**Kick-off: moored tray-feeding robot for shrimp ponds**

Shrimp farms judge feeding by hand: someone rows out, lifts a feed tray, looks at what is left and refills it. Our research partners want a floating robot, moored in the pond, that does this all day. We will build 10 a year for field trials.

**What it must do**
- Dose 20 to 150 g of pellets, 1.5 to 2.5 mm in size, from a store of at least 2 litres.
- Lower feed trays, at least 250 mm across inside the rim, to 1.3 m below the surface. A tray comes up with as much as 1.5 kg of feed, shrimp and water in it.
- Photograph each raised tray and weigh its leftovers to within 10 g. They must drain for some minutes first.
- Never leave the pond without a tray for more than 2 minutes.
- Run 12 hours on one charge, at 12 V.

**Limits**
- As carried: 1.3 x 1.0 x 0.9 m at most, and 25 kg empty, for two people and a small boat.
- A tray that snags on the bottom must not capsize it.
- One button, reachable from a boat, stops all motion.
- Brackish splash, rain, strong sun and feed dust.
- Each pond has two 4 mm mooring lines, which it must take.

**Cost**
Material and bought-in units should stay under US$ 1,800 a robot, with any tooling spread over the first ten.

**Who makes it**
We are a small equipment maker with machining, sheet metal, welding, woodwork and polymer printing in house. The usual outside suppliers do castings, mouldings, rubber, extrusions, coatings and circuit boards.

# The design

**What the pond asks for**

A tray with 1.5 kg in it weighs about 2 kg, so each lift is 20 N. The worst load is a snag: the lift then pulls as hard as its motor allows, outside the hulls. That case sizes the raft, the boom and the electronics.

**1. Two trays that change places**

One tray could rise through a shaft between the hulls. With 270 mm hulls and a tray 354 mm over its arms, the hull centres would be about 700 mm apart, which still fits. But the pond would have no tray during the minutes of draining, and the scale would have to move out of the shaft.

I put a tray at each end of a boom that turns half a revolution. One feeds outboard while the other drains, is weighed and is filled inboard. A change takes 16 s up, 6 s round and 16 s down, plus slow docking.

A rigid dipping arm loses too. From a boom 0.57 m above the hull bottoms it would need to be almost 2 m long, against a 1.3 m limit. Straps wind up small.

**2. Hulls that need no tool**

A moulded hull might need a US$ 8,000 tool, or US$ 800 a robot over the first ten. That is nearly half the cost aim. Four bought 20 L HDPE jerrycans give 80 kg of buoyancy for 18 kg of robot, and draw about 50 mm. Their handles take the mooring lines. They lie base to base in two rows, 420 mm between centres.

**3. A frame that is sawn and bolted**

The frame is 20 x 20 slotted 6063-T6 profile with 37 bought corner brackets. Welding would need a jig and would fix every position before the trials. Slots let the belt, scale and boom be adjusted.

The slew post is among the most loaded bars. A snag gives 33 N x 354 mm = 11.7 N m, and the offset boom adds about 3. With a section modulus of 0.7 cm³ that is 21 MPa, against a yield strength of at least 170. The three brackets at its foot hold by friction along the slots, and whether they slip under this moment must still be worked out.

**4. Pellets carried, not squeezed**

An auger of 40 mm diameter and 30 mm pitch would give the same dose a turn. It shears pellets between flight and tube, and damp dust cakes there. I use a flat belt under a trough.
- The trough stands 1 mm above the belt, less than the smallest pellet.
- The gate leaves 56 x 7 mm. One roller turn moves 83 mm of belt: 56 x 7 x 83 mm = 33 cm³, or about 20 g.
- Feed at rest runs out about 10 mm past the gate and stops short of the roller's crown.
- 15 N of feed with a friction of 0.9 in all, on a 12.5 mm radius, needs 0.17 N m. The motor gives 0.5.

The trough holds 2.3 L to its rim. Hopper walls are clear laser-cut acrylic, cemented, so the belt can be watched while it is tracked.

The motor, its plug and the timing belt would stand in the rain, so a printed hood covers them. It lifts off for tensioning.

**5. Winches that hold without power and stall when snagged**

Worm gearmotors hold a tray with the current off. Each reel winds 20 mm polyester strap up to a radius of 42 mm, so 20 N needs 0.84 N m. The motor is rated 1.8 N m, but its bridge limits it to 1.1. That pulls 26 N on a full reel and about 33 N paid out.

I estimate 8 degrees of heel at 33 N, and capsizing at about 45 N.

**6. A boom that turns only with its trays docked**

- **Drive:** starting in half a second takes about 0.4 N m, and 1.5 kg more at one end than at the other, on a 4 degree heel, 0.3. The planetary gearmotor is rated 2.5 N m.
- **Bearings:** 33 N x 288 mm = 9.5 N m. Two 6903 bearings 33 mm apart see 290 N each, against a static rating of about 2 kN.
- **Stops:** a steel pin in a groove limits travel to 190 degrees, so the boom cables can roll in a loop and need no slip ring.
- **Docking:** each tray's tapered stem is drawn into a round socket, so it docks however the strap has twisted.

**7. Trays that sink level and weigh true**

The hoop is solid 10 mm aluminium rod: about 0.2 kg of ballast that holds no water to upset the tare. The winch sets the inboard tray on a four-petalled cradle over a 5 kg load cell and slackens the strap. Reading winch current instead would bury 10 g in gear friction.

The fixed camera photographs the tray on the cradle. Set square to the raft it would aim 114 mm off the tray's middle, so its holder is turned 41 degrees on its screw and tilts it 49 degrees from the vertical. The lens is then 186 mm to the side of the middle and 165 mm above the rim, whose near edge lies 7 degrees from the vertical and its far edge 65. The rim thus reaches 42 degrees from the lens's axis, and the lens takes in 90 degrees across the short side of its picture.

**8. Power opposite the outboard tray**

The battery box hangs outside the left rail, where its weight counters a snagged tray. The computer and cameras wake for 10 minutes in 30, so the average is 3 W. Over 12 hours that is 36 Wh of the battery's 84.

The stop button opens a relay and a transistor in series, and either alone stops the drives. A 22 mm hose serves the doser, and 18 mm conduits serve the scale and slew unit. Split rubber inserts seal the cables after their plugs have passed.

**How ten a year are made**

- **Sawn:** all profile, the roller tubes.
- **Laser-cut:** acrylic walls, annealed before cementing; aluminium plates, with the cradle and box carrier also bent.
- **Turned:** spindle, hubs, knob, shafts and acetal strap rollers.
- **Formed:** hoops, rolled from rod and butt-welded; nets, polyester mesh stretched over a pad.
- **Printed in PETG:** brackets, trough, covers, heads, funnels and tray arms. Moulds would break the budget. Prints need a flat face to stand on, and the slew head's bearing seats are bored afterwards.
- **Bought:** cans, brackets, motors, bearings, belts, load cell, enclosure, battery, computer and cameras.

**Order of assembly**

1. Build four saddles with their posts or masts, and join them with the rails.
2. Tie the cans under the saddles, and lace each pair handle to handle.
3. Fit the scale, the enclosure and the junction box.
4. Press the bearings into the slew head, add spindle, circlip and motor, and set the unit on its post.
5. Set the first tray on the cradle. Build winches and strap heads on the boom, bolt it into the clamp on the spindle, and add the second tray.
6. Fit the doser motor, then the hopper with its belt.
7. Plug in the cables, and fit the doser's hood and the winch covers last. Each comes off again after two screws.

**Check against the brief**

| Target | Verdict |
|---|---|
| 20 to 150 g doses | To be tested; 1 to 8 roller turns |
| 2 L store | Met: 2.3 L |
| 250 mm inside the rim | Met: about 300 mm, with a hub and three arms above it |
| 1.3 m depth | Met: 1.46 m for the shallower tray |
| 1.5 kg in a tray | Not yet shown: 20 N lift against a nominal 26 N at the full reel, from which roller friction and the scatter of motor and current limit must still be taken |
| Photographs | To be tested; by calculation the fixed camera's lens takes in the whole rim |
| Leftovers to 10 g | To be tested afloat |
| 2 minutes without a tray | Met by calculation: about 40 s plus docking |
| 12 hours at 12 V | Met by calculation: 43% of the charge |
| 1.3 x 1.0 x 0.9 m | Met: 1.12 x 0.84 x 0.79 m |
| 25 kg | Met by estimate: 18 kg, to be weighed |
| No capsize on a snag | To be tested |
| One stop button | Met, reached from the left side |
| Splash, rain, sun, dust | To be tested |
| Two 4 mm lines | Met, at two can handles |
| US$ 1,800 | Not costed, so the parts list must be priced before release; bought cans, sawn profile and tool-free prints serve it |

**Trade-offs, and what stays open**

- Upright stability in a snag rests on the winches' current limit. Stall pull and capsizing load must both be measured, and the hulls set further apart if the two lie too close.
- A full hopper heels the raft 3 to 4 degrees. The outboard tray's 44 mm gap to the hull then shrinks to about 12, and a docked tray clears the cradle by an estimated 8. Should a tray touch the hull afloat, the boom must be longer; should one touch the cradle, the slew post must be taller.
- The boom's camera aims 114 mm off the tray's middle, and its lens doesn't take in all of it. The whole rim is left to the fixed camera, from which the hub, the arms and the boom's end hide some of the far side. If leftovers there escape both cameras, the fixed one needs another place.
- The doser's hood is open below, where the hose comes in, so spray can still blow in from there. Should a spray test wet the motor or its plug, the hood needs a floor.
- The hammer nuts are stainless steel, because zinc-plated ones would need replacing in brackish splash. They cost more, and their stainless screws get anti-seize paste.

design.py (build123d, millimetres) builds the pieces and their assembly, and ends with product, the parts list, where each made piece names the folder of its shop programs. Its other words: bodies: what moves as one, the first standing still; joins: how the copies of a body hold; joints: a tree, each at 0 in the pose drawn; stops: copies that meet at the end of a range; couples: gears, screws, belts and cables; cables: drawn only; order: each copy with the way it comes from, and how far; show: about six seconds of the product at work; digs: goes into the ground; yearly: how many are made in a year; spec: the ratings, loads, sizes and flows of such a product; drives: what moves each axis; tools: tool points with their payload. Part 1 of 4:

FILE: design.py
"""Floating tray feeder for shrimp ponds: a moored raft with a belt doser, a slewing boom and two strap winches."""
import math
from collections import defaultdict

from build123d import *


# ---- Slotted profile 20 x 20, slot 6, and its brackets
BAR, BAR_R, BAR_CORE = 20, 1.5, 4.2
HALF = BAR // 2
SLOT_MOUTH, SLOT_LIP, SLOT_WIDE, SLOT_DEEP, SLOT_WEB = 6.2, 1.6, 11, 6.1, 1.5
SLOT_BITE = 5  # an M5 screw reaches this far into the slot
BRACKET_LEG, BRACKET_W, BRACKET_T, BRACKET_HOLE = 20, 17, 3, 12
CLEAR = {3: 3.4, 4: 4.5, 5: 5.5}  # clearance holes
PILOT = 2.3  # for 2.9 tapping screws
BOND = 0.1  # play of a bonded seat
SLIP = 0.3  # play of a printed pocket round the profile
WEEP = 3  # drain holes

# ---- Hulls
CAN_W, CAN_T, CAN_L, CAN_R = 270, 229, 374, 36
CAN_WALL = 1.8
CAN_CREASE, CAN_SHOULDER = 50, 10
DISH_X, DISH_L, DISH_W, DISH_R, DISH_DEEP = -29, 132, 146, 44, 6  # room for the fingers under the handle
NECK_X, NECK_D, NECK_BORE, NECK_OUT = 86, 55, 44, 40  # size 55 closure
COLLAR_D, COLLAR_OUT = (80, 58), (-22, 12)
CAP_D, CAP_H, CAP_WALL, CAP_GASKET = 62, 28, 3, 2
HANDLE_X, HANDLE_OUT, HANDLE_T, HANDLE_W, HANDLE_R = (-106, 44), 35, 18, 32, 8
TIE_W, TIE_T, TIE_HEAD, TIE_TAIL = 3.6, 1, (4.5, 6, 7), 22
LACE_W, LACE_T = 3, 0.5  # braided tape; it crosses the can's tie inside the saddle, with 0.9 to spare
CAN_Z, CAN_TOP = TIE_T + CAN_T / 2, TIE_T + CAN_T

# ---- Frame
HULL_X, SADDLE_Y, DECK = 210, 205, 360
SADDLE_L, SHORT_L, MAST_L, HOPPER_POST_L, BEARER_L, SLEW_POST_L, BOOM_L = 280, 90, 483, 255, 210, 175, 510
SADDLE_Z, SADDLE_TOP, RAIL_Z = CAN_TOP + HALF, CAN_TOP + BAR, DECK - HALF
POST_L, CROSS_L, SIDE_L = DECK - SADDLE_TOP, 2 * HULL_X - BAR, 2 * SADDLE_Y - BAR
MID_RAIL_Y, STUB_Y = 12, -28  # the slew post stands in line with the middle rail, and is braced to it
BEARER_X, BEARER_Z, BEARER_BOLTS = -167, DECK + HOPPER_POST_L + HALF, 170
CORNER_T, CORNER_HOLE, END_CAP_T = 3, 19, 2

# ---- Hopper and belt doser
HOPPER_X, HOPPER_Z = -164, BEARER_Z - HALF
HOPPER_L, HOPPER_W, HOPPER_H, ACRYLIC = 224, 208, 150, 4
BEARER_Y, INNER_L, INNER_W = HOPPER_W / 2 + HALF, HOPPER_L - 2 * ACRYLIC, HOPPER_W - 2 * ACRYLIC
ROLLER_X, ROLLER_Z = (-91, 71), 57  # from the middle of the hopper's lower edge
ROLLER_D, ROLLER_WALL, ROLLER_L = 25, 1.5, 176
HUB_PLUG, HUB_COLLAR, HUB_D, HUB_RIM, HUB_RIM_T = 12, 10, 24, 31, 2  # the rims keep the belt on its track
NUT_PLATE_T, NUT_PLATE_D, NUT_PLATE_EAR = 3, 34, 12
SHAFT_D, DRIVE_SHAFT_L, IDLER_SHAFT_L, SHAFT_HOLE, TENSION = 8, 256, 236, 12, 3
BAND_W, BAND_T = 170, 1.5
BED_L, BED_X = 124, -10
BED_SCREWS = [(x, y) for x in (-55, 35) for y in (-94, 94)]  # in posts beside the belt
THROAT_X, THROAT_W, THROAT_Z = (-86, 50), 140, 72  # the trough's lower opening ends far enough from the idler that a standing belt spills nothing
TROUGH_KNEE, TROUGH_TOP, TROUGH_WALL, TROUGH_BOLT = 120, 143, 2.4, (98, 135)
GATE_W, GATE_H = 56, 6  # about 20 g of feed a turn
LID_X, LID_L, LID_W, LID_T = 6, 268, 240, 3
KNOB_X, KNOB_D, KNOB_H, KNOB_FOOT, KNOB_STEM = 121, 28, 22, 14, 8
HINGE_X, HINGE_DROP, HINGE_R, HINGE_W, HINGE_LUG, HINGE_T, HINGE_PIN = -128, 6, 5, 60, 14, 6, 4
HINGE_PLATE, HINGE_BOLT, HINGE_FOOT, LEAF_T, LEAF_BOLT, NOTCH = 136, (60, -17), -52, 4, (40, 26), (72, 4.5)
LID_OPEN, REST_OUT, REST_Y, REST_T = 195, (42, 52), 47, 8  # the open lid lies on two ribs, this far from its pin
PULLEY_TEETH, PULLEY_OD, PULLEY_RIM, PULLEY_D, PULLEY_L, PULLEY_HUB, PULLEY_CENTRES = 30, 18.59, 22, 16, 16, 7, 80  # GT2, belt 220
DOSER_X, DOSER_FACE, DOSER_OFF, DOSER_RING, DOSER_T = ROLLER_X[0] + PULLEY_CENTRES, -142, 7, 31, 5
DOSER_BOLTS = [(-5, -SADDLE_Y), (23, -SADDLE_Y), (19, -BEARER_Y)]
DOSER_HOOD_X, DOSER_HOOD_Y, DOSER_HOOD_Z, DOSER_HOOD_WALL = (-100, -24, 32.4), (-219.4, -194, -105), (-35, -12, 28.4), 2.4  # it steps round the mast
DOSER_HOOD_SCREWS = [((9, -217, -27), (0, -1, 0)), ((30, -189, -27), (1, 0, 0))]
HOSE_D, HOSE_RING, HOSE_EYE = 22, (-40, -172, -14), 32
KFL_BOLTS, KFL_FLANGE, KFL_BOSS, KFL_L = 36.5, 4.5, 8.5, 13  # KFL08

# ---- Slew unit, from the underside of its head
SLEW_X, SLEW_Z = 276, 490
SLEW_RANGE = (-5, 185)
HEAD_X, HEAD_Y, HEAD_H, HEAD_R, HEAD_CHAMFER = (-81, 29), (-55, 30), 58, 9, 5
POST_BOLTS = (12, 34)
COVER_X, COVER_Y, COVER_H, COVER_WALL = (-64, 22), (-50, 29), 94, 3
COVER_SPLIT, COVER_LAP, BACK_BOLTS = 3, 4, (-20, -72)  # the back is bolted to the post and keeps the conduit, so no cable holds the cover
COVER_SCREWS = [((-52, COVER_Y[0], -15), (0, -1, 0)), ((COVER_X[1], -34, -15), (1, 0, 0))]
COVER_GLAND = (-36, COVER_Y[1], -62)
SPINDLE_D, SEAT_D, SEAT_W, SEATS = 17, 30, 7, (13, 46)  # bearings 6903
SEAL_D, SEAL_W = 20, 4  # shaft seal 20 x 30 x 4
CLIP_GROOVE, CLIP_W = 16.2, 1.1  # circlip DIN 471 17 x 1
SPINDLE_FOOT, SPINDLE_SET, SPINDLE_BORE, KEY_HOLE = 1, 6.5, 19, 6
WELL_R, WELL_MOUTH, WELL_FLOOR, WELL_KNEE, WELL_ANGLES = (34, 49.5), (26.5, 39), 4, 42, (180, 308)  # the boom cables' loops roll in this well
WELL_SEAL, WELL_WALL, LANE = (-38.6, 2, 8), 3, 4.6  # the cables enter the well at its floor, two by two and this far apart
LIP_R, LIP_T, LIP_ANGLES = 33, 3, (72, 195)  # keeps the cables down on the spindle's flange
SLEW_BOARD, SLEW_BOARD_AT = (32, 55), (-35, -16.5, -25)  # hangs under the head with its sockets downward, so that every lead has a drip loop
SLEW_BOARD_HOLES = [(-5, -23), (-5, 23), (11.5, 23)]
SLEW_SOCKETS = {"blue loop": (5.5, -15.5), "lamp loop": (-11, -15.5), "camera loop": (9.5, -9), "black loop": (-5.5, -9),
                "blue winch": (6.5, -2.5), "lamp": (-11, -2.5), "camera": (9.5, 4), "black winch": (-6.5, 4),
                "slew": (-4.7, 10.5), "switch 2": (10.7, 10.5), "motor": (-7, 17), "switch 1": (10.7, 17)}
FLANGE_D, FLANGE_Z, FLANGE_T, FLANGE_BOLTS, SPIGOT_D, SPIGOT_H = 50, 59, 6, 30, 10, 2
SENSOR_D, SENSOR_L = 4, 27
STOP_R, STOP_ANGLE, STOP_PIN, STOP_L = 20.5, -45, 6, 14
PLATE_T, PLATE_BOLTS, PLANET_PILOT, PLANET_RING = 3, [(-25, -3), (-19, -23), (2, -26)], 22, 28
CLAMP_L, CLAMP_T, CLAMP_CHEEK, CLAMP_BOLTS = 44, 5, 7, 24
CLAMP_H, CLAMP_SCREWS = CLAMP_T + BAR - SLIP, [(0, side * (HALF + CLAMP_CHEEK / 2)) for side in (-1, 1)]  # the cap bears on the boom, just over the cheeks
BOOM_Z = SLEW_Z + FLANGE_Z + FLANGE_T + CLAMP_T + HALF

# ---- Winch, from the middle of its reel
REEL_X, REEL_RISE = 80, 98
REEL_D, REEL_W, REEL_T, CORE_D, CORE_BORE = 144, 32, 4, 62, 50
REEL_BOLT_R, ANCHOR_R, ANCHOR_PIN, ANCHOR_L = 21, 28, 3, 28
DISC_T, BOSS_D, BOSS_END, BOSS_SET, BOSS_BORE, STUB_D, STUB_STEP, STUB_END = 6, 18, 24, 20, 12, 12, 28, 50
STRAP_W, STRAP_DRAWN, COIL_D, STRAP_OUT = 20, 4, 84, 1900
WORM_FACE, WORM_BOLTS, WINCH_T = -30, [(x, z) for x in (-15, 15) for z in (13, -35)], 5
MOTOR_BOLTS, SUPPORT_BOLTS, SUPPORT_W, SUPPORT_Y, SUPPORT_TOP = 44, 24, 48, 31, 22
HOOD_W, HOOD_FRONT, HOOD_Z, HOOD_R, HOOD_EDGE, HOOD_WALL = 84, -78, (-114, 22), 22, 11, 2.4
HOOD_SCREWS, HOOK_W, HOOK_LIP = [(x, -72) for x in (-33, 33)], 18, 3.6  # the screws lie outside the reel's rim
LEAD_WAY = 8.5
LINK, LINK_AT, LINK_TIE = (8, 7, 28), (-25.5, -48), 2.5  # the reed switch's connector, tied to the bracket under the cover

# ---- Guide head and funnel, from where the hanging strap crosses the boom's centre line
REACH = 288
GUIDE_W, GUIDE_GAP, GUIDE_BACK, GUIDE_FRONT, GUIDE_FOOT, GUIDE_BOLTS = 34 + SLIP, 25, -78, 11, -56, (-64, -43)
GUIDE_TOP, GUIDE_ROOF, GUIDE_BOSS, GUIDE_RECESS = 53, 3, (26, 1.5), (15, 2)
DOCK_DEEP, DOCK_LEAD = 18, 1.5  # a tray's stem is drawn this far into a socket of its own taper, which holds the tray level within 5 degrees
GUIDE_D, GUIDE_L, GUIDE_PIN, GUIDE_PIN_L = 20, 24, 5, 32
GUIDE_R = (GUIDE_D + STRAP_DRAWN) / 2
GUIDES = [(-56, 38), (-GUIDE_R, 10)]
FUNNEL_MOUTH, FUNNEL_SPOUT, FUNNEL_Z, FUNNEL_WALL, FUNNEL_BACK = (88, 100), (31, 42), (-56, 13, 16), 3, 8  # heights of the spout, and of the upright rim
FUNNEL_SCREWS = [(y, z) for y in (-22, 22) for z in (-18, 6)]
FUNNEL_LUGS, FUNNEL_LUG = (-34, 2), (6, 9)  # heights of the lugs on its outer slope, and their size
THROAT_BACK = -16
REED_L, REED_W, REED_T, REED_FLANGE, REED_BOLTS, REED_FIN = 23, 7, 6, 3, 14, 7
REED_X, REED_Z, REED_SIDES = THROAT_BACK - 12, -55, {"black": -1, "blue": 1}  # the reed lies below or above its screws, near the height of the docked tray's magnets
REED_SCREWS = [REED_X + x for x in (-REED_BOLTS / 2, REED_BOLTS / 2)]
FUNNEL_GRIP = 3.4
FORK_T, FORK_FOOT, FORK_EYE = 8, (-96, -84), (39, 33)
FORK_LEAD, FORK_SEAT = 3.5, 0.6  # the eye's countersink gathers the stem when the raft heels, and the hub's chamfer seats this deep in it
POD_X, POD_W, POD_BOLTS, EYE_D, EYE_L = 150, 35, (1, -42), 16, 34
PODS = [(24, 28, -55), (-21, 26, -48)]  # middle, length and foot of the camera's and the lamp's block
POD_SCREWS = (7, 25)
WATCH_X, WATCH_AT, WATCH_TILT, WATCH_TURN = -142, (-24, -42), 49, 41  # the fixed camera under the hopper's bearer; it aims within 4 mm of the tray's middle, at the height of the rim

# ---- Trays, from the middle of the hub
TRAY_Z, TRAY_TWIST = {"black": 425, "blue": 276}, {"black": -11, "blue": 0}
HOOP_R, HOOP_D, HOOP_Z = 160, 10, -26
NET_T, NET_Z, NET_SLOPE, HEM_T, HEM_LAP = 0.5, -41.5, 38, 1, 8  # cut so shallow that the loaded net, hanging as a cone, clears the cradle by 12
ARM_ANGLES, ARM_W, ARM_T, ARM_ROOT, ARM_SCREWS, STUB_R = (69, 189, 309), 16, 6, 30, (38, 51), 58
ARM_PINCH = 9  # from the hem to the head of the screw that pinches it
TRAY_HUB_D, TRAY_HUB_H, STEM_W, STEM_T, STEM_TOP, STEM_SCREWS = 36, 16, (29, 25), (18, 13), 44, (5, 20, 5.5)
STEM_SLOT, NOSE_H, NOSE_T = STRAP_W + 1, 4, 7  # the stem's nose runs out on the strap's slot, so that it follows the strap into a socket
DOCK_Z = {"black": BOOM_Z + FORK_FOOT[0] + FORK_SEAT - TRAY_HUB_H / 2, "blue": BOOM_Z + GUIDE_FOOT + DOCK_DEEP - STEM_TOP}  # the black tray seats in its fork, the blue one in its head
MAGNET_D, MAGNET_T, MAGNET_Z, POTTING = 12, 2, 33, 1

# ---- Scale, from the middle of the cradle at deck height
SCALE_X = SLEW_X - REACH
CRADLE_R, CRADLE_T, CRADLE_Z, CRADLE_BEND, PETAL_W, PETAL_ROOT = 105, 2, 2.7, 3, 70, 135
PETALS = [(61, 16, 68), (135, 40, 72), (210, 40, 72), (318, 36, 42)]  # bearing, slope and length; the hoop rests on them, and the boom swings the trays over the low ones
DRAIN_D, DRAIN_RING = 20, 140
CELL, CELL_LIVE, CELL_FIXED, SPACER_H = 12.7, (-12, -27), (-67, -82), 5  # bar load cell 80 long
BASE_T, BASE_BOLTS = 3, [(0, MID_RAIL_Y), (70, MID_RAIL_Y), (112, STUB_Y)]
HANGER_SCREWS = [(-8, -122), (17, -122), (42, -122), (67, -122), (67, -94)]
CONDUIT_D, CONDUIT_AT = 18, (-108, -42)

# ---- Electrics, from the middle of the enclosure's underside
BOX_W, BOX_L, BOX_H, BOX_LID, BOX_WALL, BOX_SEAL = 120, 280, 130, 19, 3, 1
BOX_AT = (-HULL_X - HALF - BOX_W / 2, -25, 262)
BOX_SCREWS = [(x * (BOX_W / 2 - 8), y * (BOX_L / 2 - 8)) for x in (-1, 1) for y in (-1, 1)]
BOX_BOSS, BOX_BOSSES = 9, [(x, y) for x in (-25, 25) for y in (-50, 50)]
CARRIER_T, CARRIER_BEND, CARRIER_EAR, CARRIER_PAD, CARRIER_SPINE = 3, 4, 24, 18, 30
CARRIER_Y, CARRIER_Z = BOX_L / 2 + CARRIER_T + CARRIER_EAR / 2, RAIL_Z - BOX_AT[2]  # of its bolts
ELBOWS, ELBOW_OUT, ELBOW_UP, ELBOW_BORE = [(-26, 72), (0, 24)], 24, 22, 15
PANEL = {"Stop button": (0, 108, 16), "Main switch": (-34, 108, 16), "Charging socket": (34, 108, 8),
         "Main fuse": (-34, 66, 12), "Charging fuse": (34, 66, 12), "Vent plug": (0, 78, 12)}
PANEL_DEEP = {"Stop button": 28, "Main switch": 22, "Charging socket": 14, "Main fuse": 28, "Charging fuse": 28}
SEAL_T = 8
# Radius, angle and diameter of the cables in each sealing insert: the hose's, the trunk's (slew, both winches, camera, lamp, scale) and the boom's
BUNDLES = [[(2.5, 0, 4), (2.5, 180, 3)], [(4.1, 0, 5), (4.5, 120, 4.2), (4.5, 240, 4.2), (5.1, 64, 3), (5.1, 180, 3), (5.1, 296, 3)],
           [(LANE / math.sqrt(2), angle, d) for angle, d in ((270, 3.4), (0, 3.4), (90, 3), (180, 3))]]
BATTERY, BATTERY_AT, BATTERY_POLES = (94, 151, 65), (5, -10, 15), (63, (12, 53))  # 12 V 7 Ah on its side
BATTERY_BOLTS = [(x - BATTERY_AT[0], y - BATTERY_AT[1]) for x, y in BOX_BOSSES]
PILLARS = [(x, y) for x in (-14, 14) for y in (-92, 104)]  # clear of both boards, so that the shelf lifts off the battery with them on it
SHELF_T, SHELF_BOSS = 3, 6
BOARD_W, BOARD_L, BOARD_T, BOARD_R, BOARD_Y = 90, 124, 1.6, 3, -24
BOARD_HOLES = [(x * (BOARD_W / 2 - 4.5), y * (BOARD_L / 2 - 4.5)) for x in (-1, 1) for y in (-1, 0, 1)]
SOCKETS = {"battery": (-30, -54), "stop": (-38, -28), "doser": (32, -40), "slew": (32, -14), "black winch": (32, 15), "blue winch": (32, 41),
           "scale": (-38, -14), "lamp": (20, -55), "computer": (-1, 55)}
COMPUTER, COMPUTER_BOSS = (-15, 70), 22  # room for its own USB plugs beside it, and for the microcontroller's under it
COMPUTER_HOLES = [(x, y) for x in (-39, 19) for y in (-24.5, 24.5)]  # Raspberry Pi, 58 x 49
JUNCTION_AT, JUNCTION_W, JUNCTION_L, JUNCTION_H, JUNCTION_LID = (-193, -166, DECK), 54, 56, 34, 4
JUNCTION_IN, JUNCTION_OUT, JUNCTION_LEAD, JUNCTION_SCREWS = (-12, 19), (11, 2), (8, -19), [(-22, 23), (22, -23)]
POT, POT_WALL, SEAL_WASHER = (20, 30, 10), 1, 2  # the amplifier's potting box

# ---- Drives: the gearmotor's rated torque, its current at that torque and without load, and the kilohms that set its bridge's limit
# A winch stalls at 26 N of strap pull on the full reel and 33 N paid out: it lifts its 20 N, and a snagged tray heels the raft by 8 degrees; it takes 45 N to capsize it.
MOTORS = {"doser": (0.5, 0.5, 0.1, 56), "slew": (2.5, 0.4, 0.1, 110), "black winch": (1.8, 1.2, 0.25, 75), "blue winch": (1.8, 1.2, 0.25, 75)}
BRIDGE_LIMIT = 64  # amperes times kilohms, DRV8871

X, Y, Z = Vector(1, 0, 0), Vector(0, 1, 0), Vector(0, 0, 1)
ADD, CUT = Mode.ADD, Mode.SUBTRACT
LOW = (Align.CENTER, Align.CENTER, Align.MIN)


# ================================================================ Features that many pieces share
def both(size):
    return -size / 2, size / 2


def polar(r, angle):
    return r * math.cos(math.radians(angle)), r * math.sin(math.radians(angle))


def seat(at, way, across=None):
    """A place with its z along way, and its x along across."""
    return Plane(origin=at, z_dir=way, x_dir=across).location


def block(xs, ys, zs, mode=ADD, r=0):
    """A box between limits; r rounds its upright edges."""
    with BuildSketch(Plane.XY.offset(zs[0])) as plan:
        with Locations((sum(xs) / 2, sum(ys) / 2)):
            RectangleRounded(xs[1] - xs[0], ys[1] - ys[0], r) if r else Rectangle(xs[1] - xs[0], ys[1] - ys[0])
    extrude(plan.sketch, amount=zs[1] - zs[0], mode=mode)


def boss(at, way, d, length, mode=ADD):
    with Locations(seat(at, way)):
        Cylinder(d / 2, length, align=LOW, mode=mode)


def bore(at, way, d, depth, lead=0):
    """A hole from at along way; lead chamfers its mouth."""
    boss(at, way, d, depth, CUT)
    if lead:
        with Locations(seat(at, way)):
            Cone(d / 2 + lead, d / 2, lead, align=LOW, mode=CUT)


def turned(*points, mode=ADD):
    """Revolves an outline of (radius, z) about z."""
    with BuildSketch(Plane.XZ) as outline:
        Polygon(*points, align=None)
    revolve(outline.sketch, Axis.Z, mode=mode)


def side_plate(points, ys, mode=ADD, rounds=()):
    """An outline of (x, z) between two y; rounds: (index of a corner, radius)."""
    with BuildSketch() as outline:
        Polygon(*points, align=None)
        for k, r in rounds:
            fillet(outline.vertices().sort_by_distance((*points[k], 0))[0], r)
    extrude(Plane.XZ.offset(-ys[0]) * outline.sketch, amount=ys[1] - ys[0], dir=Y, mode=mode)


def hexagon(at, way, flats, length, mode=ADD):
    with BuildSketch(Plane(origin=at, z_dir=way)) as outline:
        RegularPolygon(flats / 2, 6, major_radius=False)
    extrude(outline.sketch, amount=length, mode=mode)


def make_ring(outside, inside, height):
    with BuildPart() as ring:
        Cylinder(outside / 2, height, align=LOW)
        Cylinder(inside / 2, height, align=LOW, mode=CUT)
    return ring.part


# ================================================================ Standard parts
def make_button_screw(d, length):
    """ISO 7380."""
    head, high = 1.9 * d, 0.55 * d
    with BuildPart() as screw:
        turned((0, -length), (0.38 * d, -length), (d / 2, 0.12 * d - length), (d / 2, 0), (head / 2, 0), (head / 2, 0.15 * high), (0.43 * head, 0.5 * high), (0.22 * head, high), (0, high))
        hexagon((0, 0, high), -Z, 0.6 * d, 0.6 * high, CUT)
    return screw.part


def make_cap_screw(d, length):
    """ISO 4762."""
    head = {3: 5.5, 4: 7}[d]
    with BuildPart() as screw:
        turned((0, -length), (0.38 * d, -length), (d / 2, 0.12 * d - length), (d / 2, 0), (head / 2, 0), (head / 2, 0.9 * d), (head / 2 - 0.1 * d, d), (0, d))
        hexagon((0, 0, d), -Z, 0.8 * d, 0.55 * d, CUT)
    return screw.part


def make_sunk_screw(d, length):
    """ISO 10642."""
    with BuildPart() as screw:
        turned((0, -length), (0.4 * d, -length), (d / 2, 0.1 * d - length), (d / 2, -0.62 * d), (1.12 * d, 0), (0, 0))
        hexagon((0, 0, 0), -Z, 0.6 * d, 0.44 * d, CUT)
    return screw.part


def make_tapping_screw(d, length):
    with BuildPart() as screw:
        turned((0, -length), (0.1 * d, -length), (d / 2, 0.8 * d - length), (d / 2, 0), (0.95 * d, 0), (0.95 * d, 0.48 * d), (0.62 * d, 0.83 * d), (0, 0.83 * d))
        with Locations((0, 0, 0.83 * d)):
            for angle in (0, 90):
                Box(d, 0.22 * d, 0.8 * d, rotation=(0, 0, angle), mode=CUT)
    return screw.part


def make_set_screw(d, length):
    """ISO 4026."""
    with BuildPart() as screw:
        turned((0, -length), (0.38 * d, -length), (d / 2, 0.12 * d - length), (d / 2, 0), (0, 0))
        hexagon((0, 0, 0), -Z, d / 2, 0.39 * length, CUT)
    return screw.part


def make_nut(d, flats, height):
    with BuildPart() as nut:
        hexagon((0, 0, 0), Z, flats, height)
        bore((0, 0, 0), Z, d, height)
    return nut.part


def make_lock_nut(d, flats, height, collar):
    """ISO 10511."""
    with BuildPart() as nut:
        hexagon((0, 0, 0), Z, flats, height)
        turned((0, height), (0.47 * flats, height), (0.4 * flats, collar), (0, collar))
        bore((0, 0, 0), Z, d, collar)
    return nut.part


def make_insert(d, length):
    """Brass, set with heat."""
    with BuildPart() as insert:
        turned((d / 2, -length), (d / 2 + 0.5, -length), (d / 2 + 0.5, 0), (d / 2, 0))
    return insert.part


def make_magnet():
    with BuildPart() as magnet:
        Cylinder(MAGNET_D / 2, MAGNET_T, align=LOW)
        chamfer(magnet.edges().filter_by(GeomType.CIRCLE), 0.15)
    return magnet.part


def make_potting():
    """Epoxy, poured over a magnet until its pocket is full."""
    with BuildPart() as potting:
        Cylinder((MAGNET_D + BOND) / 2, POTTING, align=LOW)
    return potting.part


def make_sealing_plug():
    with BuildPart() as plug:
        r = KEY_HOLE / 2 + 0.4  # free; the hole squeezes it
        turned((0, -6), (r - 0.8, -6), (r, -5), (r, 0), (r + 1, 0), (r + 1, 0.6), (r, 1), (0, 1))
    return plug.part


def make_end_cap():
    """For profile 20; its soft peg sticks in the core."""
    with BuildPart() as cap:
        block(both(BAR), both(BAR), (0, END_CAP_T), r=BAR_R)
        chamfer(cap.edges().group_by(Axis.Z)[-1], 0.6)
        r = BAR_CORE / 2 + 0.2  # free; the core squeezes it
        turned((0, -6), (r - 0.6, -6), (r, -5), (r, 0), (0, 0))
    return cap.part


def make_boom_tie():
    with BuildPart() as tie:
        block(both(BAR + 2 * TIE_T), both(BAR + 2 * TIE_T), both(TIE_W), r=BAR_R + TIE_T)
        block(both(6), (HALF, HALF + 5), both(TIE_W + 2.5))
        block(both(BAR), both(BAR), both(TIE_W + 2.5), CUT, r=BAR_R)
    return tie.part


def make_link_tie():
    """Runs through two slots of the winch bracket, and round the connector."""
    xs, ys = both(LINK[0]), (-LINK[1], WINCH_T)
    with BuildPart() as tie:
        block((xs[0] - TIE_T, xs[1] + TIE_T), (ys[0] - TIE_T, ys[1] + TIE_T), both(LINK_TIE), r=TIE_T)
        block(both(4.5), (ys[0] - 4, ys[0]), both(LINK_TIE + 2))
        block(xs, ys, both(LINK_TIE), CUT)
    return tie.part


def make_reed_connector():
    """Plug and socket, mated and latched; its back lies on y = 0."""
    wide, high, long = LINK
    with BuildPart() as pair:
        block(both(wide), (-high, 0), (-long / 2, long / 4), r=1)
        block(both(wide - 1.5), (0.75 - high, -0.75), (long / 4, long / 2), r=1)
        block(both(3), (-high - 1.5, 1 - high), (4, long / 2 - 2))  # latch
    return pair.part


def make_dowel(d, length):
    """ISO 2338."""
    with BuildPart() as pin:
        Cylinder(d / 2, length, align=LOW)
        chamfer(pin.edges().filter_by(GeomType.CIRCLE), d / 10)
    return pin.part


def make_hammer_nut():
    """M5, for slot 6; drawn turned and tight, with the slot along x."""
    width, length, deep, neck = 5.8, 10, 3.1, 1.3
    with BuildPart() as nut:
        for across, height in ((length, -deep), (width, neck)):
            with BuildSketch() as plan:
                Rectangle(width, across)
                fillet([v for v in plan.vertices() if v.X * v.Y > 0], 0.45 * width)
            extrude(amount=height)
        with BuildSketch(Plane.YZ):
            Polygon((-length / 2, neck), (-length / 2, 1 - deep), (1 - length / 2, -deep), (length / 2 - 1, -deep), (length / 2, 1 - deep), (length / 2, neck), align=None)
        extrude(amount=width, both=True, mode=Mode.INTERSECT)
        bore((0, 0, neck), -Z, 5, neck + deep)
    return nut.part


def make_corner_bracket():
    """Die-cast bracket for 20 profile: legs along x and z, a web on either side."""
    leg, t, web = BRACKET_LEG, BRACKET_T, 2.5
    with BuildPart() as bracket:
        side_plate([(0, 0), (leg, 0), (leg, t), (t, leg), (0, leg)], both(BRACKET_W))
        side_plate([(t, t), (leg, t), (leg, leg), (t, leg)], both(BRACKET_W - 2 * web), CUT)
        bore((BRACKET_HOLE, 0, 0), Z, CLEAR[5], t)
        bore((0, 0, BRACKET_HOLE), X, CLEAR[5], t)
    return bracket.part


def make_flange_bearing_housing():
    """KFL08, with the outer ring."""
    with BuildPart() as housing:
        with BuildSketch():
            with BuildLine():
                Polyline((5.9, 12.1), (20.8, 5.2))
                ThreePointArc((20.8, 5.2), (24, 0), (20.8, -5.2))
                Polyline((20.8, -5.2), (5.9, -12.1))
                ThreePointArc((5.9, -12.1), (0, -13.5), (-5.9, -12.1))
                Polyline((-5.9, -12.1), (-20.8, -5.2))
                ThreePointArc((-20.8, -5.2), (-24, 0), (-20.8, 5.2))
                Polyline((-20.8, 5.2), (-5.9, 12.1))
                ThreePointArc((-5.9, 12.1), (0, 13.5), (5.9, 12.1))
            make_face()
        extrude(amount=KFL_FLANGE)
        turned((0, 0), (13, 0), (13, KFL_BOSS - 1.5), (11.5, KFL_BOSS), (0, KFL_BOSS))
        turned((0, 0), (7, 0), (7, 2), (8, 2), (8, 7), (7, 7), (7, KFL_BOSS), (0, KFL_BOSS), mode=CUT)
        for x in both(KFL_BOLTS):
            bore((x, 0, 0), Z, 5, KFL_FLANGE)
    return housing.part


def make_flange_bearing_ring():
    with BuildPart() as ring:
        turned((4, 1), (6.5, 1), (6.5, 2.05), (7.95, 2.05), (7.95, 6.95), (6.5, 6.95), (6.5, KFL_L), (4, KFL_L))
        bore((0, 0, KFL_L - 2.2), Y, 3, 7)
    return ring.part


def make_bearing_inner():
    """6903, 17 x 30 x 7."""
    with BuildPart() as ring:
        turned((8.5, 0), (10.6, 0), (10.6, SEAT_W), (8.5, SEAT_W))
    return ring.part


def make_bearing_outer():
    with BuildPart() as ring:
        turned((10.65, 0.3), (13, 0.3), (13, 0), (15, 0), (15, SEAT_W), (13, SEAT_W), (13, SEAT_W - 0.3), (10.65, SEAT_W - 0.3))
    return ring.part


def make_circlip():
    """DIN 471 17 x 1."""
    with BuildPart() as clip:
        with BuildSketch():
            with Locations((0.5, 0)):
                Circle(9.9)
            with Locations((-9.5, 0)):
                RectangleRounded(4.6, 8.5, 1.5)
            Circle(CLIP_GROOVE / 2, mode=CUT)
            with Locations((-10, 0)):
                Rectangle(8, 1.6, mode=CUT)
            with Locations((-9.8, 2.5), (-9.8, -2.5)):
                Circle(0.8, mode=CUT)
        extrude(amount=1)
    return clip.part


def make_pulley(bore_d):
    """GT2, with a hub and a set screw along y."""
    with BuildPart() as pulley:
        with BuildSketch():
            Circle(PULLEY_OD / 2)
            with PolarLocations(PULLEY_OD / 2, PULLEY_TEETH):
                Rectangle(1.5, 1.2, mode=CUT)
        extrude(amount=PULLEY_L)
        turned((PULLEY_D / 2, 0), (PULLEY_RIM / 2, 0), (PULLEY_RIM / 2, PULLEY_HUB), (PULLEY_D / 2, PULLEY_HUB), mode=CUT)
        for z in (PULLEY_HUB, PULLEY_L - 1):
            boss((0, 0, z), Z, PULLEY_RIM, 1)
        bore((0, 0, 0), Z, bore_d, PULLEY_L)
        bore((0, 0, PULLEY_HUB / 2), Y, 3, PULLEY_D / 2)
    return pulley.part


def make_belt(centres, wheel, thickness, width):
    """An endless belt on two equal wheels; a timing belt's teeth are left off"""
    with BuildPart() as belt:
        with BuildSketch():
            with Locations((centres / 2, 0)):
                SlotCenterToCenter(centres, wheel + 2 * thickness)
                SlotCenterToCenter(centres, wheel, mode=CUT)
        extrude(amount=width / 2, both=True)
    return belt.part


def make_motor_shaft(d, flat, inside, out, flat_l):
    """A D shaft with its flat toward y."""
    with BuildPart() as shaft:
        turned((0, -inside), (d / 2, -inside), (d / 2, out - 0.4), (d / 2 - 0.4, out), (0, out))
        block(both(d), (flat - d / 2, d), (out - flat_l, out), CUT)
    return shaft.part


DOSER_L = 55
DOSER_HOLES = [(x, y - DOSER_OFF) for x, y in (polar(DOSER_RING / 2, a) for a in (30, 150, 210, 330))]


def make_doser_motor():
    """37 mm spur gearmotor; the shaft stands off its middle."""
    with BuildPart() as motor:
        boss((0, -DOSER_OFF, 0), -Z, 37, 24)
        boss((0, -DOSER_OFF, 0), -Z, 34.5, DOSER_L)
        fillet(motor.edges().group_by(Axis.Z)[0], 1.5)
        boss((0, 0, 0), Z, 12, 6)
        bore((0, 0, 6), -Z, 6.06, 12)
        for x, y in DOSER_HOLES:
            bore((x, y, 0), -Z, 3, 4)
    return motor.part


def make_encoder():
    """Hall encoder for a motor's rear end, with its keyed socket."""
    with BuildPart() as encoder:
        boss((0, 0, 0), -Z, 31, 8)
        fillet(encoder.edges().group_by(Axis.Z)[0], 2)
        boss((0, 0, -8), -Z, 14, 3)
        block(both(15), (-13.5, -8.5), (-12, -7))
        block(both(13), (-13.5, -10), (-11.3, -8.3), CUT)
    return encoder.part


PLANET_L = 72
PLANET_HOLES = [polar(PLANET_RING / 2, a) for a in (0, 90, 180, 270)]


def make_slew_motor():
    """36 mm planetary gearmotor."""
    with BuildPart() as motor:
        turned((0, -PLANET_L), (16.5, -PLANET_L), (17.25, 1 - PLANET_L), (17.25, -42), (18, -42), (18, 0), (PLANET_PILOT / 2, 0), (PLANET_PILOT / 2, 2), (0, 2))
        bore((0, 0, 2), -Z, 8.06, 14)
        for x, y in PLANET_HOLES:
            bore((x, y, 0), -Z, 3, 7)
    return motor.part


WORM_L, WORM_H = 92, 33


def make_winch_motor():
    """58 x 40 worm gearmotor; the motor lies toward -y."""
    with BuildPart() as motor:
        block(both(40), (-40, 18), (-WORM_H, 0), r=3)
        boss((0, -40, -WORM_H / 2), -Y, 31.5, WORM_L - 40)
        boss((0, 0, 0), Z, 13, 1)
        bore((0, 0, 1), -Z, 8.1, WORM_H - 2)
        for x, y in WORM_BOLTS:
            bore((x, y, 0), -Z, 4, 6)
    return motor.part


def make_eye(lens):
    """A sealed barrel that looks along -z: the camera, with its lens, or the lamp."""
    with BuildPart() as eye:
        Cylinder(EYE_D / 2, EYE_L, align=LOW)
        chamfer(eye.edges().filter_by(GeomType.CIRCLE), 0.8)
        bore((0, 0, 0), Z, lens, 1.5, 0.5)
    return eye.part


def make_reed_switch():
    """The reed lies along x, in the bar beside the flange."""
    with BuildPart() as switch:
        block(both(REED_L), (REED_W / 2, 1.5 * REED_W), (0, REED_T), r=1)
        block(both(REED_L), (0.2 - REED_W / 2, REED_W), (0, REED_FLANGE), r=1)
        for x in both(REED_BOLTS):
            bore((x, 0, 0), Z, 3.2, REED_FLANGE)
    return switch.part


def make_load_cell():
    """The top of its live end lies on z = 0."""
    middle = (CELL_LIVE[0] + CELL_FIXED[1]) / 2
    with BuildPart() as cell:
        block(both(CELL), (middle - 40, middle + 40), (-CELL, 0))
        for y in both(8):
            bore((-CELL / 2, middle + y, -CELL / 2), X, 10, CELL)
        for y in CELL_LIVE + CELL_FIXED:
            bore((0, y, 0), -Z, 4, CELL)
    return cell.part


def make_amplifier():
    with BuildPart() as module:
        block(both(16), both(24), (0, 1.6), r=1)
        block(both(5), both(10), (1.6, 3.2))
        for y in both(19):
            block(both(12), (y - 2, y + 2), (1.6, 7))
    return module.part


def make_potting_box():
    with BuildPart() as box:
        block(both(POT[0]), both(POT[1]), (0, POT[2]), r=2)
        block(both(POT[0] - 2 * POT_WALL), both(POT[1] - 2 * POT_WALL), (POT_WALL, POT[2]), CUT, r=1)
    return box.part


def make_amplifier_potting():
    """Epoxy, poured over the amplifier and the ends of both leads once they are soldered on."""
    with BuildPart() as potting:
        block(both(POT[0] - 2 * POT_WALL), both(POT[1] - 2 * POT_WALL), (0, POT[2] - POT_WALL), r=1)
        add(make_amplifier(), mode=CUT)
    return potting.part


def make_battery():
    with BuildPart() as battery:
        block(both(BATTERY[0]), both(BATTERY[1]), (0, BATTERY[2]), r=2)
        for z in BATTERY_POLES[1]:  # 4.8 tabs
            block((-BATTERY[0] / 2 - 6, 1 - BATTERY[0] / 2), (BATTERY_POLES[0] - 4, BATTERY_POLES[0] + 4), (z - 2.4, z + 2.4))
    return battery.part


def make_computer():
    with BuildPart() as computer:
        block(both(85), both(56), (0, 1.4), r=3)
        for y, wide, high in ((-19, 14, 16), (-1, 14, 16), (18, 16, 13.5)):  # USB and network sockets
            block((25, 42.5), (y - wide / 2, y + wide / 2), (1.4, 1.4 + high))
        block((-35, 15), (-27, -22), (1.4, 10))  # pin header
        block((-20, -5), both(15), (1.4, 7))  # processor with its heat sink
        for x, y in COMPUTER_HOLES:
            bore((x, y, 0), Z, 2.7, 1.4)
    return computer.part


def box_corners(r, zs, mode=ADD):
    """The four corners of the enclosure, from r inside its screws outward."""
    with BuildSketch(Plane.XY.offset(zs[0])) as plan:
        with Locations(*[(x + math.copysign(BAR - r, x), y + math.copysign(BAR - r, y)) for x, y in BOX_SCREWS]):
            RectangleRounded(2 * BAR, 2 * BAR, r)
    extrude(plan.sketch, amount=zs[1] - zs[0], mode=mode)


BOX_CORNER, BOX_LID_GRIP = 4, 8


def box_room(zs):
    """What the gasket encloses: it turns inward at each corner, so that the screws stand outside it."""
    with BuildPart() as room:
        block(both(BOX_W - 2 * BOX_WALL), both(BOX_L - 2 * BOX_WALL), zs)
        box_corners(BOX_CORNER + BOX_WALL, zs, CUT)
    return room.part


def make_enclosure():
    """A stock box, bought drilled; its corner pillars have a blind M4 insert at either end."""
    with BuildPart() as box:
        block(both(BOX_W), both(BOX_L), (0, BOX_H), r=8)
        add(box_room((BOX_WALL, BOX_H)), mode=CUT)
        for x, y in BOX_SCREWS:
            bore((x, y, BOX_H), -Z, 4, 12)
            bore((x, y, 0), Z, 4, 12)
        for x, y in BOX_BOSSES:
            boss((x, y, BOX_WALL), Z, 11, BOX_BOSS - BOX_WALL)
            bore((x, y, BOX_BOSS), -Z, 4, 7)
        for x, z in ELBOWS:
            bore((x, -BOX_L / 2, z), Y, 20.2, BOX_WALL)
        for x, z, d in PANEL.values():
            bore((x, BOX_L / 2, z), -Y, d + 0.2, BOX_WALL)
    return box.part


def make_enclosure_seal():
    zs = (0, BOX_SEAL / 0.8)  # free; the lid squeezes it by a fifth
    with BuildPart() as seal:
        block(both(BOX_W), both(BOX_L), zs)
        box_corners(BOX_CORNER, zs, CUT)
        add(box_room(zs), mode=CUT)
    return seal.part


def make_enclosure_lid():
    """Its screws sit in corners that are open to the outside, so no rain stands on them."""
    with BuildPart() as lid:
        block(both(BOX_W), both(BOX_L), (0, BOX_LID), r=8)
        fillet(lid.edges().group_by(Axis.Z)[-1], 3)
        add(box_room((0, BOX_LID - BOX_WALL)), mode=CUT)
        box_corners(BOX_CORNER + 0.5, (BOX_LID_GRIP, BOX_LID), CUT)
        for x, y in BOX_SCREWS:
            boss((x, y, -BOX_SEAL), Z, 2 * BOX_CORNER - 0.5, BOX_SEAL)
            bore((x, y, -BOX_SEAL), Z, CLEAR[4], BOX_LID_GRIP + BOX_SEAL)
    return lid.part


JUNCTION_BOSS, JUNCTION_STOP = 9, 5


def make_junction_box():
    """Drilled for three glands and its screw."""
    with BuildPart() as box:
        block(both(JUNCTION_W), both(JUNCTION_L), (0, JUNCTION_H), r=4)
        block(both(JUNCTION_W - 4), both(JUNCTION_L - 4), (3, JUNCTION_H), CUT, r=2)
        for x, y in JUNCTION_SCREWS:
            boss((x, y, 3), Z, JUNCTION_BOSS, JUNCTION_H - 3)
            bore((x, y, JUNCTION_H), -Z, PILOT, 10)
        bore((-HULL_X - JUNCTION_AT[0], 0, 0), Z, CLEAR[5], 3)
        bore((-JUNCTION_W / 2, *JUNCTION_IN), X, 20.2, 2)
        bore((*JUNCTION_OUT, 0), Z, 20.2, 3)
        bore((*JUNCTION_LEAD, 0), Z, 8.2, 3)
    return box.part


def make_junction_seal():
    """Runs inside the lid's screws as well as outside them."""
    with BuildPart() as seal:
        with BuildSketch():
            RectangleRounded(JUNCTION_W, JUNCTION_L, 4)
            RectangleRounded(JUNCTION_W - 4, JUNCTION_L - 4, 2, mode=CUT)
            with Locations(*JUNCTION_SCREWS):
                Circle(JUNCTION_BOSS / 2)
                Circle(JUNCTION_STOP / 2 + 0.1, mode=CUT)
        extrude(amount=BOX_SEAL / 0.8)  # free; the lid squeezes it by a fifth
    return seal.part


def make_junction_lid():
    with BuildPart() as lid:
        block(both(JUNCTION_W), both(JUNCTION_L), (0, JUNCTION_LID), r=4)
        chamfer(lid.edges().group_by(Axis.Z)[-1], 1)
        for x, y in JUNCTION_SCREWS:
            boss((x, y, -BOX_SEAL), Z, JUNCTION_STOP, BOX_SEAL)
            bore((x, y, -BOX_SEAL), Z, 3.2, JUNCTION_LID + BOX_SEAL)
    return lid.part


def make_conduit_elbow(conduit_d):
    """M20; the conduit leaves along y, gripped and sealed in its socket. Drilled at its lowest point, so that no water stands against the insert."""
    with BuildPart() as elbow:
        boss((0, 0, -10), Z, 20, 10)
        hexagon((0, 0, 0), Z, 25, 6)
        boss((0, 0, 6), Z, 23, ELBOW_OUT - 6)
        with Locations((0, 0, ELBOW_OUT)):
            Sphere(13, rotation=(0, 90, 0))
        boss((0, 0, ELBOW_OUT), Y, 25, ELBOW_UP)
        bore((0, 0, -10), Z, ELBOW_BORE, ELBOW_OUT + 10)
        bore((0, -8, ELBOW_OUT), Y, 16, ELBOW_UP + 8)
        bore((0, ELBOW_UP, ELBOW_OUT), -Y, conduit_d, 8)
        bore((0, 0, ELBOW_OUT), -Y, WEEP, 14)
    return elbow.part


def make_conduit_gland():
    """M20, straight."""
    with BuildPart() as gland:
        boss((0, 0, -10), Z, 20, 10)
        hexagon((0, 0, 0), Z, 25, 6)
        boss((0, 0, 6), Z, 23, 10)
        bore((0, 0, -10), Z, ELBOW_BORE, 26)
        bore((0, 0, 16), -Z, CONDUIT_D, 10)
    return gland.part


def make_lead_gland():
    """M8, drawn tight on the load cell's lead."""
    with BuildPart() as gland:
        boss((0, 0, -6), Z, 8, 6)
        hexagon((0, 0, 0), Z, 11, 3)
        boss((0, 0, 3), Z, 11, 10)
        fillet(gland.edges().group_by(Axis.Z)[-1], 3)
        bore((0, 0, -6), Z, 3, 19)
    return gland.part


def make_panel_unit(d, collar, deep):
    """The threaded body of a switch or socket, with two solder tabs."""
    with BuildPart() as unit:
        turned((0, -deep), (d / 2 - 0.6, -deep), (d / 2 - 0.6, -10), (d / 2, -10), (d / 2, 0), (d / 2 + 2, 0), (d / 2 + 2, collar - 0.8), (d / 2 + 1.2, collar), (0, collar))
        for x in both(d / 2):
            block((x - 0.25, x + 0.25), both(2.8), (-deep - 5, -deep))
        bore((0, 0, collar), -Z, 0.7 * d, 1 if d > 10 else 9)
    return unit.part


def make_vent_plug():
    """M12, with a membrane under its cap: the battery's gas gets out, and rain stays out."""
    with BuildPart() as plug:
        boss((0, 0, 0), -Z, 12, 10)
        hexagon((0, 0, 0), Z, 17, 3)
        boss((0, 0, 3), Z, 16, 4)
        bore((0, 0, -10), Z, 7, 11)
    return plug.part


def make_cable_seal(bundle, squeeze):
    """Split rubber insert; it is laid round the cables once their plugs are through, and shuts their bore against water."""
    with BuildPart() as seal:
        with BuildSketch():
            Circle(ELBOW_BORE / 2 + squeeze)  # free; the bore squeezes it on to the cables
            for r, angle, d in bundle:
                with Locations(polar(r, angle)):
                    Circle(d / 2, mode=CUT)
        extrude(amount=SEAL_T)
    return seal.part


def make_stop_head():
    with BuildPart() as head:
        boss((0, 0, 13), Z, 30, 14)
        fillet(head.edges().group_by(Axis.Z)[-1], 7)
        boss((0, 0, 4), Z, 11, 9)
    return head.part


# ================================================================ Hulls
def can_shell(inset):
    w, back, front = CAN_W / 2 - inset, -inset, inset - CAN_L
    with BuildPart() as shell:
        with BuildSketch():
            Polygon((-w, back), (-w, front), (CAN_CREASE, front), (w, front + CAN_SHOULDER), (w, back), align=None)
        extrude(amount=CAN_T / 2 - inset, both=True)
        fillet(shell.edges(), CAN_R - inset)
        for y, less in ((front, 0), (front + DISH_DEEP, 2 * DISH_DEEP)):
            with BuildSketch(Plane.XZ.offset(-y)):
                with Locations((DISH_X, 0)):
                    RectangleRounded(DISH_L - 2 * less + inset, DISH_W - 2 * less + inset, DISH_R - less)
        loft(mode=CUT)
    return shell.part


def make_jerrycan():
    """Lies with its base on y = 0 and its neck toward -y."""
    left, right = HANDLE_X
    face, top = 12 - CAN_L, -CAN_L - HANDLE_OUT
    with BuildPart() as handle:
        with BuildSketch() as plan:
            Polygon((left - 4, face), (left + 6, top), (right - 18, top), (right + 8, face), align=None)
            fillet(plan.vertices().group_by(Axis.Y)[0], 24)
            with BuildSketch(mode=CUT) as eye:
                Polygon((left + 20, face), (left + 26, top + HANDLE_T), (right - 34, top + HANDLE_T), (right - 18, face), align=None)
                fillet(eye.vertices().group_by(Axis.Y)[0], 10)
        extrude(amount=HANDLE_W / 2, both=True)
        fillet([e for e in handle.edges().filter_by(Axis.Z, reverse=True) if e.center().Y < face - 1], HANDLE_R)
    with BuildPart() as can:
        add(can_shell(0))
        add(handle.part)
        boss((NECK_X, CAN_R - CAN_L + 10, 0), -Y, NECK_D, NECK_OUT + CAN_R + 10)
        with Locations(seat((NECK_X, -CAN_L - COLLAR_OUT[0], 0), -Y)):
            Cone(COLLAR_D[0] / 2, COLLAR_D[1] / 2, COLLAR_OUT[1] - COLLAR_OUT[0], align=LOW)
        add(can_shell(CAN_WALL), mode=CUT)
        bore((NECK_X, -CAN_L - NECK_OUT, 0), Y, NECK_BORE, NECK_OUT + CAN_R + 12)
    return can.part

def make_cap():
    """Its inner floor lies on z = 0."""
    with BuildPart() as cap:
        with BuildSketch(Plane.XY.offset(CAP_WALL - CAP_H)):
            Circle(CAP_D / 2)
            with PolarLocations(CAP_D / 2 + 1.2, 24):
                Circle(2, mode=CUT)
        extrude(amount=CAP_H - 2)
        turned((0, CAP_WALL - 2), (CAP_D / 2 - 1, CAP_WALL - 2), (CAP_D / 2 - 1, CAP_WALL), (CAP_D / 2 - 3, CAP_WALL + 2), (CAP_D / 2 - 7, CAP_WALL + 2), (CAP_D / 2 - 8, CAP_WALL - 1), (0, CAP_WALL - 1))
        bore((0, 0, 0), -Z, NECK_D, CAP_H)
    return cap.part


def make_can_tie():
    """Four stock ties, each with its tail in the head of the next: only a tail passes the saddle's core, and the longest span, under the can, is 335."""
    w, end, low = CAN_W / 2, SADDLE_L / 2, -CAN_T / 2
    top = SADDLE_Z - CAN_Z
    high, wide, long = TIE_HEAD
    with BuildPart() as tie:
        for grow, mode in ((TIE_T, ADD), (0, CUT)):
            with BuildSketch(Plane.XZ):
                with BuildLine():
                    Polyline((0, top + grow - TIE_T / 2), (end + grow, top + grow - TIE_T / 2), (end + grow, top - HALF), (w + grow, low + CAN_R))
                    RadiusArc((w + grow, low + CAN_R), (w - CAN_R, low - grow), CAN_R + grow)
                    Line((w - CAN_R, low - grow), (0, low - grow))
                    mirror(about=Plane.YZ)
                make_face()
            extrude(amount=TIE_W / 2, both=True, mode=mode)
        for side in (-1, 1):
            for x, z, tail in ((end, top - long / 2, TIE_TAIL if side < 0 else 1), (w + 0.4, low + CAN_R + long, TIE_TAIL)):
                block(sorted((side * x, side * (x + high))), both(wide), (z - long / 2, z + long / 2))
                block(sorted((side * (x + high), side * (x + high + tail))), both(TIE_W), (z, z + TIE_T))
    return tie.part


def make_hull_tie():
    """Tape off the spool: it is drawn through both saddles with a wire, pulled tight so that the cans lie base to base, and knotted round each handle."""
    top, end = SADDLE_Z - CAN_Z - TIE_T / 2, SADDLE_Y + HALF + SHORT_L
    grip = CAN_L + HANDLE_OUT - HANDLE_T / 2
    centre = Vector(CAN_L - CAN_R, CAN_T / 2 - CAN_R)
    eye = (grip - HANDLE_T / 2 + HANDLE_R - 2, HANDLE_W / 2)
    outside, inside = [[centre + Vector(polar(CAN_R + grow, a)) for a in (72, 42, 12)] for grow in (LACE_T, 0)]
    with BuildPart() as tie:
        with BuildSketch(Plane.YZ):
            with BuildLine():
                Polyline((eye[0] + LACE_T, eye[1]), outside[2])
                ThreePointArc(*outside[::-1])
                Polyline(outside[0], (end + 2, top), (0, top), (0, top - LACE_T), (end + 1.9, top - LACE_T), inside[0])
                ThreePointArc(*inside)
                Polyline(inside[2], eye, (eye[0] + LACE_T, eye[1]))
            make_face()
            with Locations((grip, 0)):
                RectangleRounded(HANDLE_T + 2 * LACE_T, HANDLE_W + 2 * LACE_T, HANDLE_R + LACE_T)
                RectangleRounded(HANDLE_T, HANDLE_W, HANDLE_R, mode=CUT)
            mirror(about=Plane.YZ)
        extrude(amount=LACE_W / 2, both=True)
        with Locations(*[(0, y, eye[1] + LACE_W) for y in both(2 * eye[0] - 1)]):
            Sphere(LACE_W - 0.5)  # knots
    return tie.part


# ================================================================ Frame
def slot_outline():
    """The slot on the profile's +y side."""
    under, floor, web = HALF - SLOT_LIP, HALF - SLOT_DEEP, SLOT_WEB / math.sqrt(2)
    right = [(SLOT_MOUTH / 2 + 0.6, HALF), (SLOT_MOUTH / 2, HALF - 0.6), (SLOT_MOUTH / 2, under), (SLOT_WIDE / 2, under), (SLOT_WIDE / 2, SLOT_WIDE / 2 + web), (floor - web, floor)]
    return right + [(-x, y) for x, y in right[::-1]]


def make_bar(length, cross_holes=()):
    """A length of profile along z; cross holes (z, diameter) run along y."""
    with BuildPart() as bar:
        with BuildSketch():
            RectangleRounded(BAR, BAR, BAR_R)
            Circle(BAR_CORE / 2, mode=CUT)
            with PolarLocations(0, 4):
                Polygon(*slot_outline(), align=None, mode=CUT)
        extrude(amount=length)
        for z, d in cross_holes:
            bore((0, -HALF, z), Y, d, BAR)
    return bar.part


SADDLE_HOLES = [(SADDLE_L / 2, BAR_CORE)]  # for the hull tie
BEARER_HOLES = [(BEARER_L / 2 + z, CLEAR[5]) for z in both(BEARER_BOLTS)]


def make_saddle_bar():
    return make_bar(SADDLE_L, SADDLE_HOLES)


def make_short_bar():
    return make_bar(SHORT_L)


def make_post():
    return make_bar(POST_L)


def make_mast():
    return make_bar(MAST_L)


def make_cross_rail():
    return make_bar(CROSS_L)


def make_side_rail():
    return make_bar(SIDE_L)


def make_hopper_post():
    return make_bar(HOPPER_POST_L)


def make_bearer():
    return make_bar(BEARER_L, BEARER_HOLES)


def make_slew_post():
    return make_bar(SLEW_POST_L)


def make_boom():
    return make_bar(BOOM_L)


def make_corner_plate():
    """Caps a post and ties the two rails that meet there."""
    end = CORNER_HOLE + 8
    with BuildPart() as plate:
        with BuildSketch() as plan:
            Polygon((-HALF, -HALF), (end, -HALF), (end, HALF), (HALF, end), (-HALF, end), align=None)
            fillet(plan.vertices(), 3)
            with Locations((CORNER_HOLE, 0), (0, CORNER_HOLE)):
                Circle(CLEAR[5] / 2, mode=CUT)
        extrude(amount=CORNER_T)
    return plate.part


# ================================================================ Hopper and doser
WALL_BOLTS = [BEARER_X - HOPPER_X + x for x in both(BEARER_BOLTS)]
BED_Z = ROLLER_Z + ROLLER_D / 2 - ACRYLIC


def make_hopper_wall():
    """Front and rear; the idler's holes are slots that tension the belt."""
    with BuildPart() as wall:
        with BuildSketch():
            Rectangle(HOPPER_L, HOPPER_H, align=(Align.CENTER, Align.MIN))
            for x, play in zip(ROLLER_X, (0, TENSION)):
                for z, d in ((0, SHAFT_HOLE), (-KFL_BOLTS / 2, CLEAR[4]), (KFL_BOLTS / 2, CLEAR[4])):
                    with Locations((x, ROLLER_Z + z)):
                        SlotCenterToCenter(2 * play, d, mode=CUT) if play else Circle(d / 2, mode=CUT)
            with Locations(*[(x, HALF) for x in WALL_BOLTS]):
                Circle(CLEAR[5] / 2, mode=CUT)
            with Locations(TROUGH_BOLT):
                Circle(CLEAR[3] / 2, mode=CUT)
        extrude(amount=ACRYLIC)
    return wall.part


def make_hopper_end():
    with BuildPart() as wall:
        with BuildSketch():
            Rectangle(INNER_W, HOPPER_H, align=(Align.CENTER, Align.MIN))
        extrude(amount=ACRYLIC)
    return wall.part


def make_hinge_wall():
    with BuildPart() as wall:
        with BuildSketch():
            Rectangle(INNER_W, HOPPER_H, align=(Align.CENTER, Align.MIN))
            with Locations((0, HOPPER_H)):
                RectangleRounded(NOTCH[0], 2 * NOTCH[1], 2, mode=CUT)
            with Locations(*[(y, HOPPER_H - HINGE_DROP + HINGE_BOLT[1]) for y in both(2 * HINGE_BOLT[0])]):
                Circle(CLEAR[4] / 2, mode=CUT)
        extrude(amount=ACRYLIC)
    return wall.part


def make_belt_bed():
    """Hangs from the trough by four screws, so that it drops out with the belt."""
    with BuildPart() as bed:
        with BuildSketch():
            with Locations((BED_X, 0)):
                RectangleRounded(BED_L, INNER_W - 1, 3)
            with Locations(*BED_SCREWS):
                Circle(3.3 / 2, mode=CUT)
        extrude(amount=ACRYLIC)
    return bed.part


def make_trough():
    """Leads the feed on to the belt; the gate in its right wall levels what the belt draws out."""
    rim = (-INNER_L / 2, INNER_L / 2 - 0.5)
    with BuildPart() as trough:
        for x, y in BED_SCREWS:  # the bed's posts stand clear of the belt's edges
            block((x - 6, x + 6), (y - 4.5, y + 4.5), (BED_Z + ACRYLIC, TROUGH_KNEE), r=3)
            bore((x, y, BED_Z + ACRYLIC), Z, PILOT, 11)
        for inset, mode in ((0, ADD), (TROUGH_WALL, CUT)):
            for z, xs, wide, wall in ((THROAT_Z, THROAT_X, THROAT_W, 1.3 * inset), (TROUGH_KNEE, rim, INNER_W, inset), (TROUGH_TOP, rim, INNER_W, inset)):
                with BuildSketch(Plane.XY.offset(z)):
                    with Locations((sum(xs) / 2, 0)):
                        RectangleRounded(xs[1] - xs[0] - 2 * wall, wide - 2 * wall, 6 - inset)
            loft(ruled=True, mode=mode)
        block((THROAT_X[1] - 6, THROAT_X[1] + 12), both(GATE_W), (THROAT_Z, THROAT_Z + GATE_H), CUT)
        bore((TROUGH_BOLT[0], -INNER_W / 2, TROUGH_BOLT[1]), Y, CLEAR[3], INNER_W)
        for y in both(2 * HINGE_BOLT[0]):
            bore((rim[0], y, HOPPER_H - HINGE_DROP + HINGE_BOLT[1]), X, CLEAR[4], TROUGH_WALL)
    return trough.part


def make_roller_tube():
    return make_ring(ROLLER_D, ROLLER_D - 2 * ROLLER_WALL, ROLLER_L)


HUB_SEAT = ROLLER_D - 2 * ROLLER_WALL - BOND


def make_roller_hub():
    with BuildPart() as hub:
        turned((0, -HUB_PLUG), (HUB_SEAT / 2 - 0.5, -HUB_PLUG), (HUB_SEAT / 2, 0.5 - HUB_PLUG), (HUB_SEAT / 2, 0), (ROLLER_D / 2, 0), (HUB_RIM / 2, HUB_RIM_T / 2), (HUB_RIM / 2, HUB_RIM_T),
               (HUB_D / 2, HUB_RIM_T), (HUB_D / 2, HUB_COLLAR - 0.5), (HUB_D / 2 - 0.5, HUB_COLLAR), (0, HUB_COLLAR))
        bore((0, 0, HUB_COLLAR), -Z, SHAFT_D, HUB_COLLAR + HUB_PLUG, 0.4)
        bore((0, 0, HUB_COLLAR / 2), Y, 4, HUB_D / 2)
    return hub.part


def make_nut_plate():
    """Lies round a roller's hub inside the wall and takes both bolts of its bearing, so that the belt is tensioned and tracked from outside."""
    with BuildPart() as plate:
        with BuildSketch():
            Circle(NUT_PLATE_D / 2)
            SlotCenterToCenter(KFL_BOLTS, NUT_PLATE_EAR)
            Circle(HUB_D / 2 + 1, mode=CUT)
        extrude(amount=NUT_PLATE_T)
        for x in both(KFL_BOLTS):
            bore((x, 0, 0), Z, 4, NUT_PLATE_T)
    return plate.part


def make_shaft(length):
    """Bright bar, 8 h9."""
    with BuildPart() as shaft:
        Cylinder(SHAFT_D / 2, length, align=LOW)
        chamfer(shaft.edges().filter_by(GeomType.CIRCLE), 0.5)
    return shaft.part


def make_drive_shaft():
    return make_shaft(DRIVE_SHAFT_L)


def make_idler_shaft():
    return make_shaft(IDLER_SHAFT_L)


def make_lid():
    with BuildPart() as lid:
        with BuildSketch():
            with Locations((LID_X, 0)):
                RectangleRounded(LID_L, LID_W, 2)
            with Locations(*[(HINGE_X + LEAF_BOLT[0], y) for y in both(2 * LEAF_BOLT[1])], (KNOB_X, 0)):
                Circle(CLEAR[4] / 2, mode=CUT)
        extrude(amount=LID_T)
    return lid.part


KNOB_OUTLINE = [(KNOB_FOOT / 2, 0), (KNOB_FOOT / 2, 2), (KNOB_STEM / 2, 5), (KNOB_STEM / 2, 13), (KNOB_D / 2, 17), (KNOB_D / 2, 19)]
KNOB_CROWN, KNOB_TAP = 34, 7
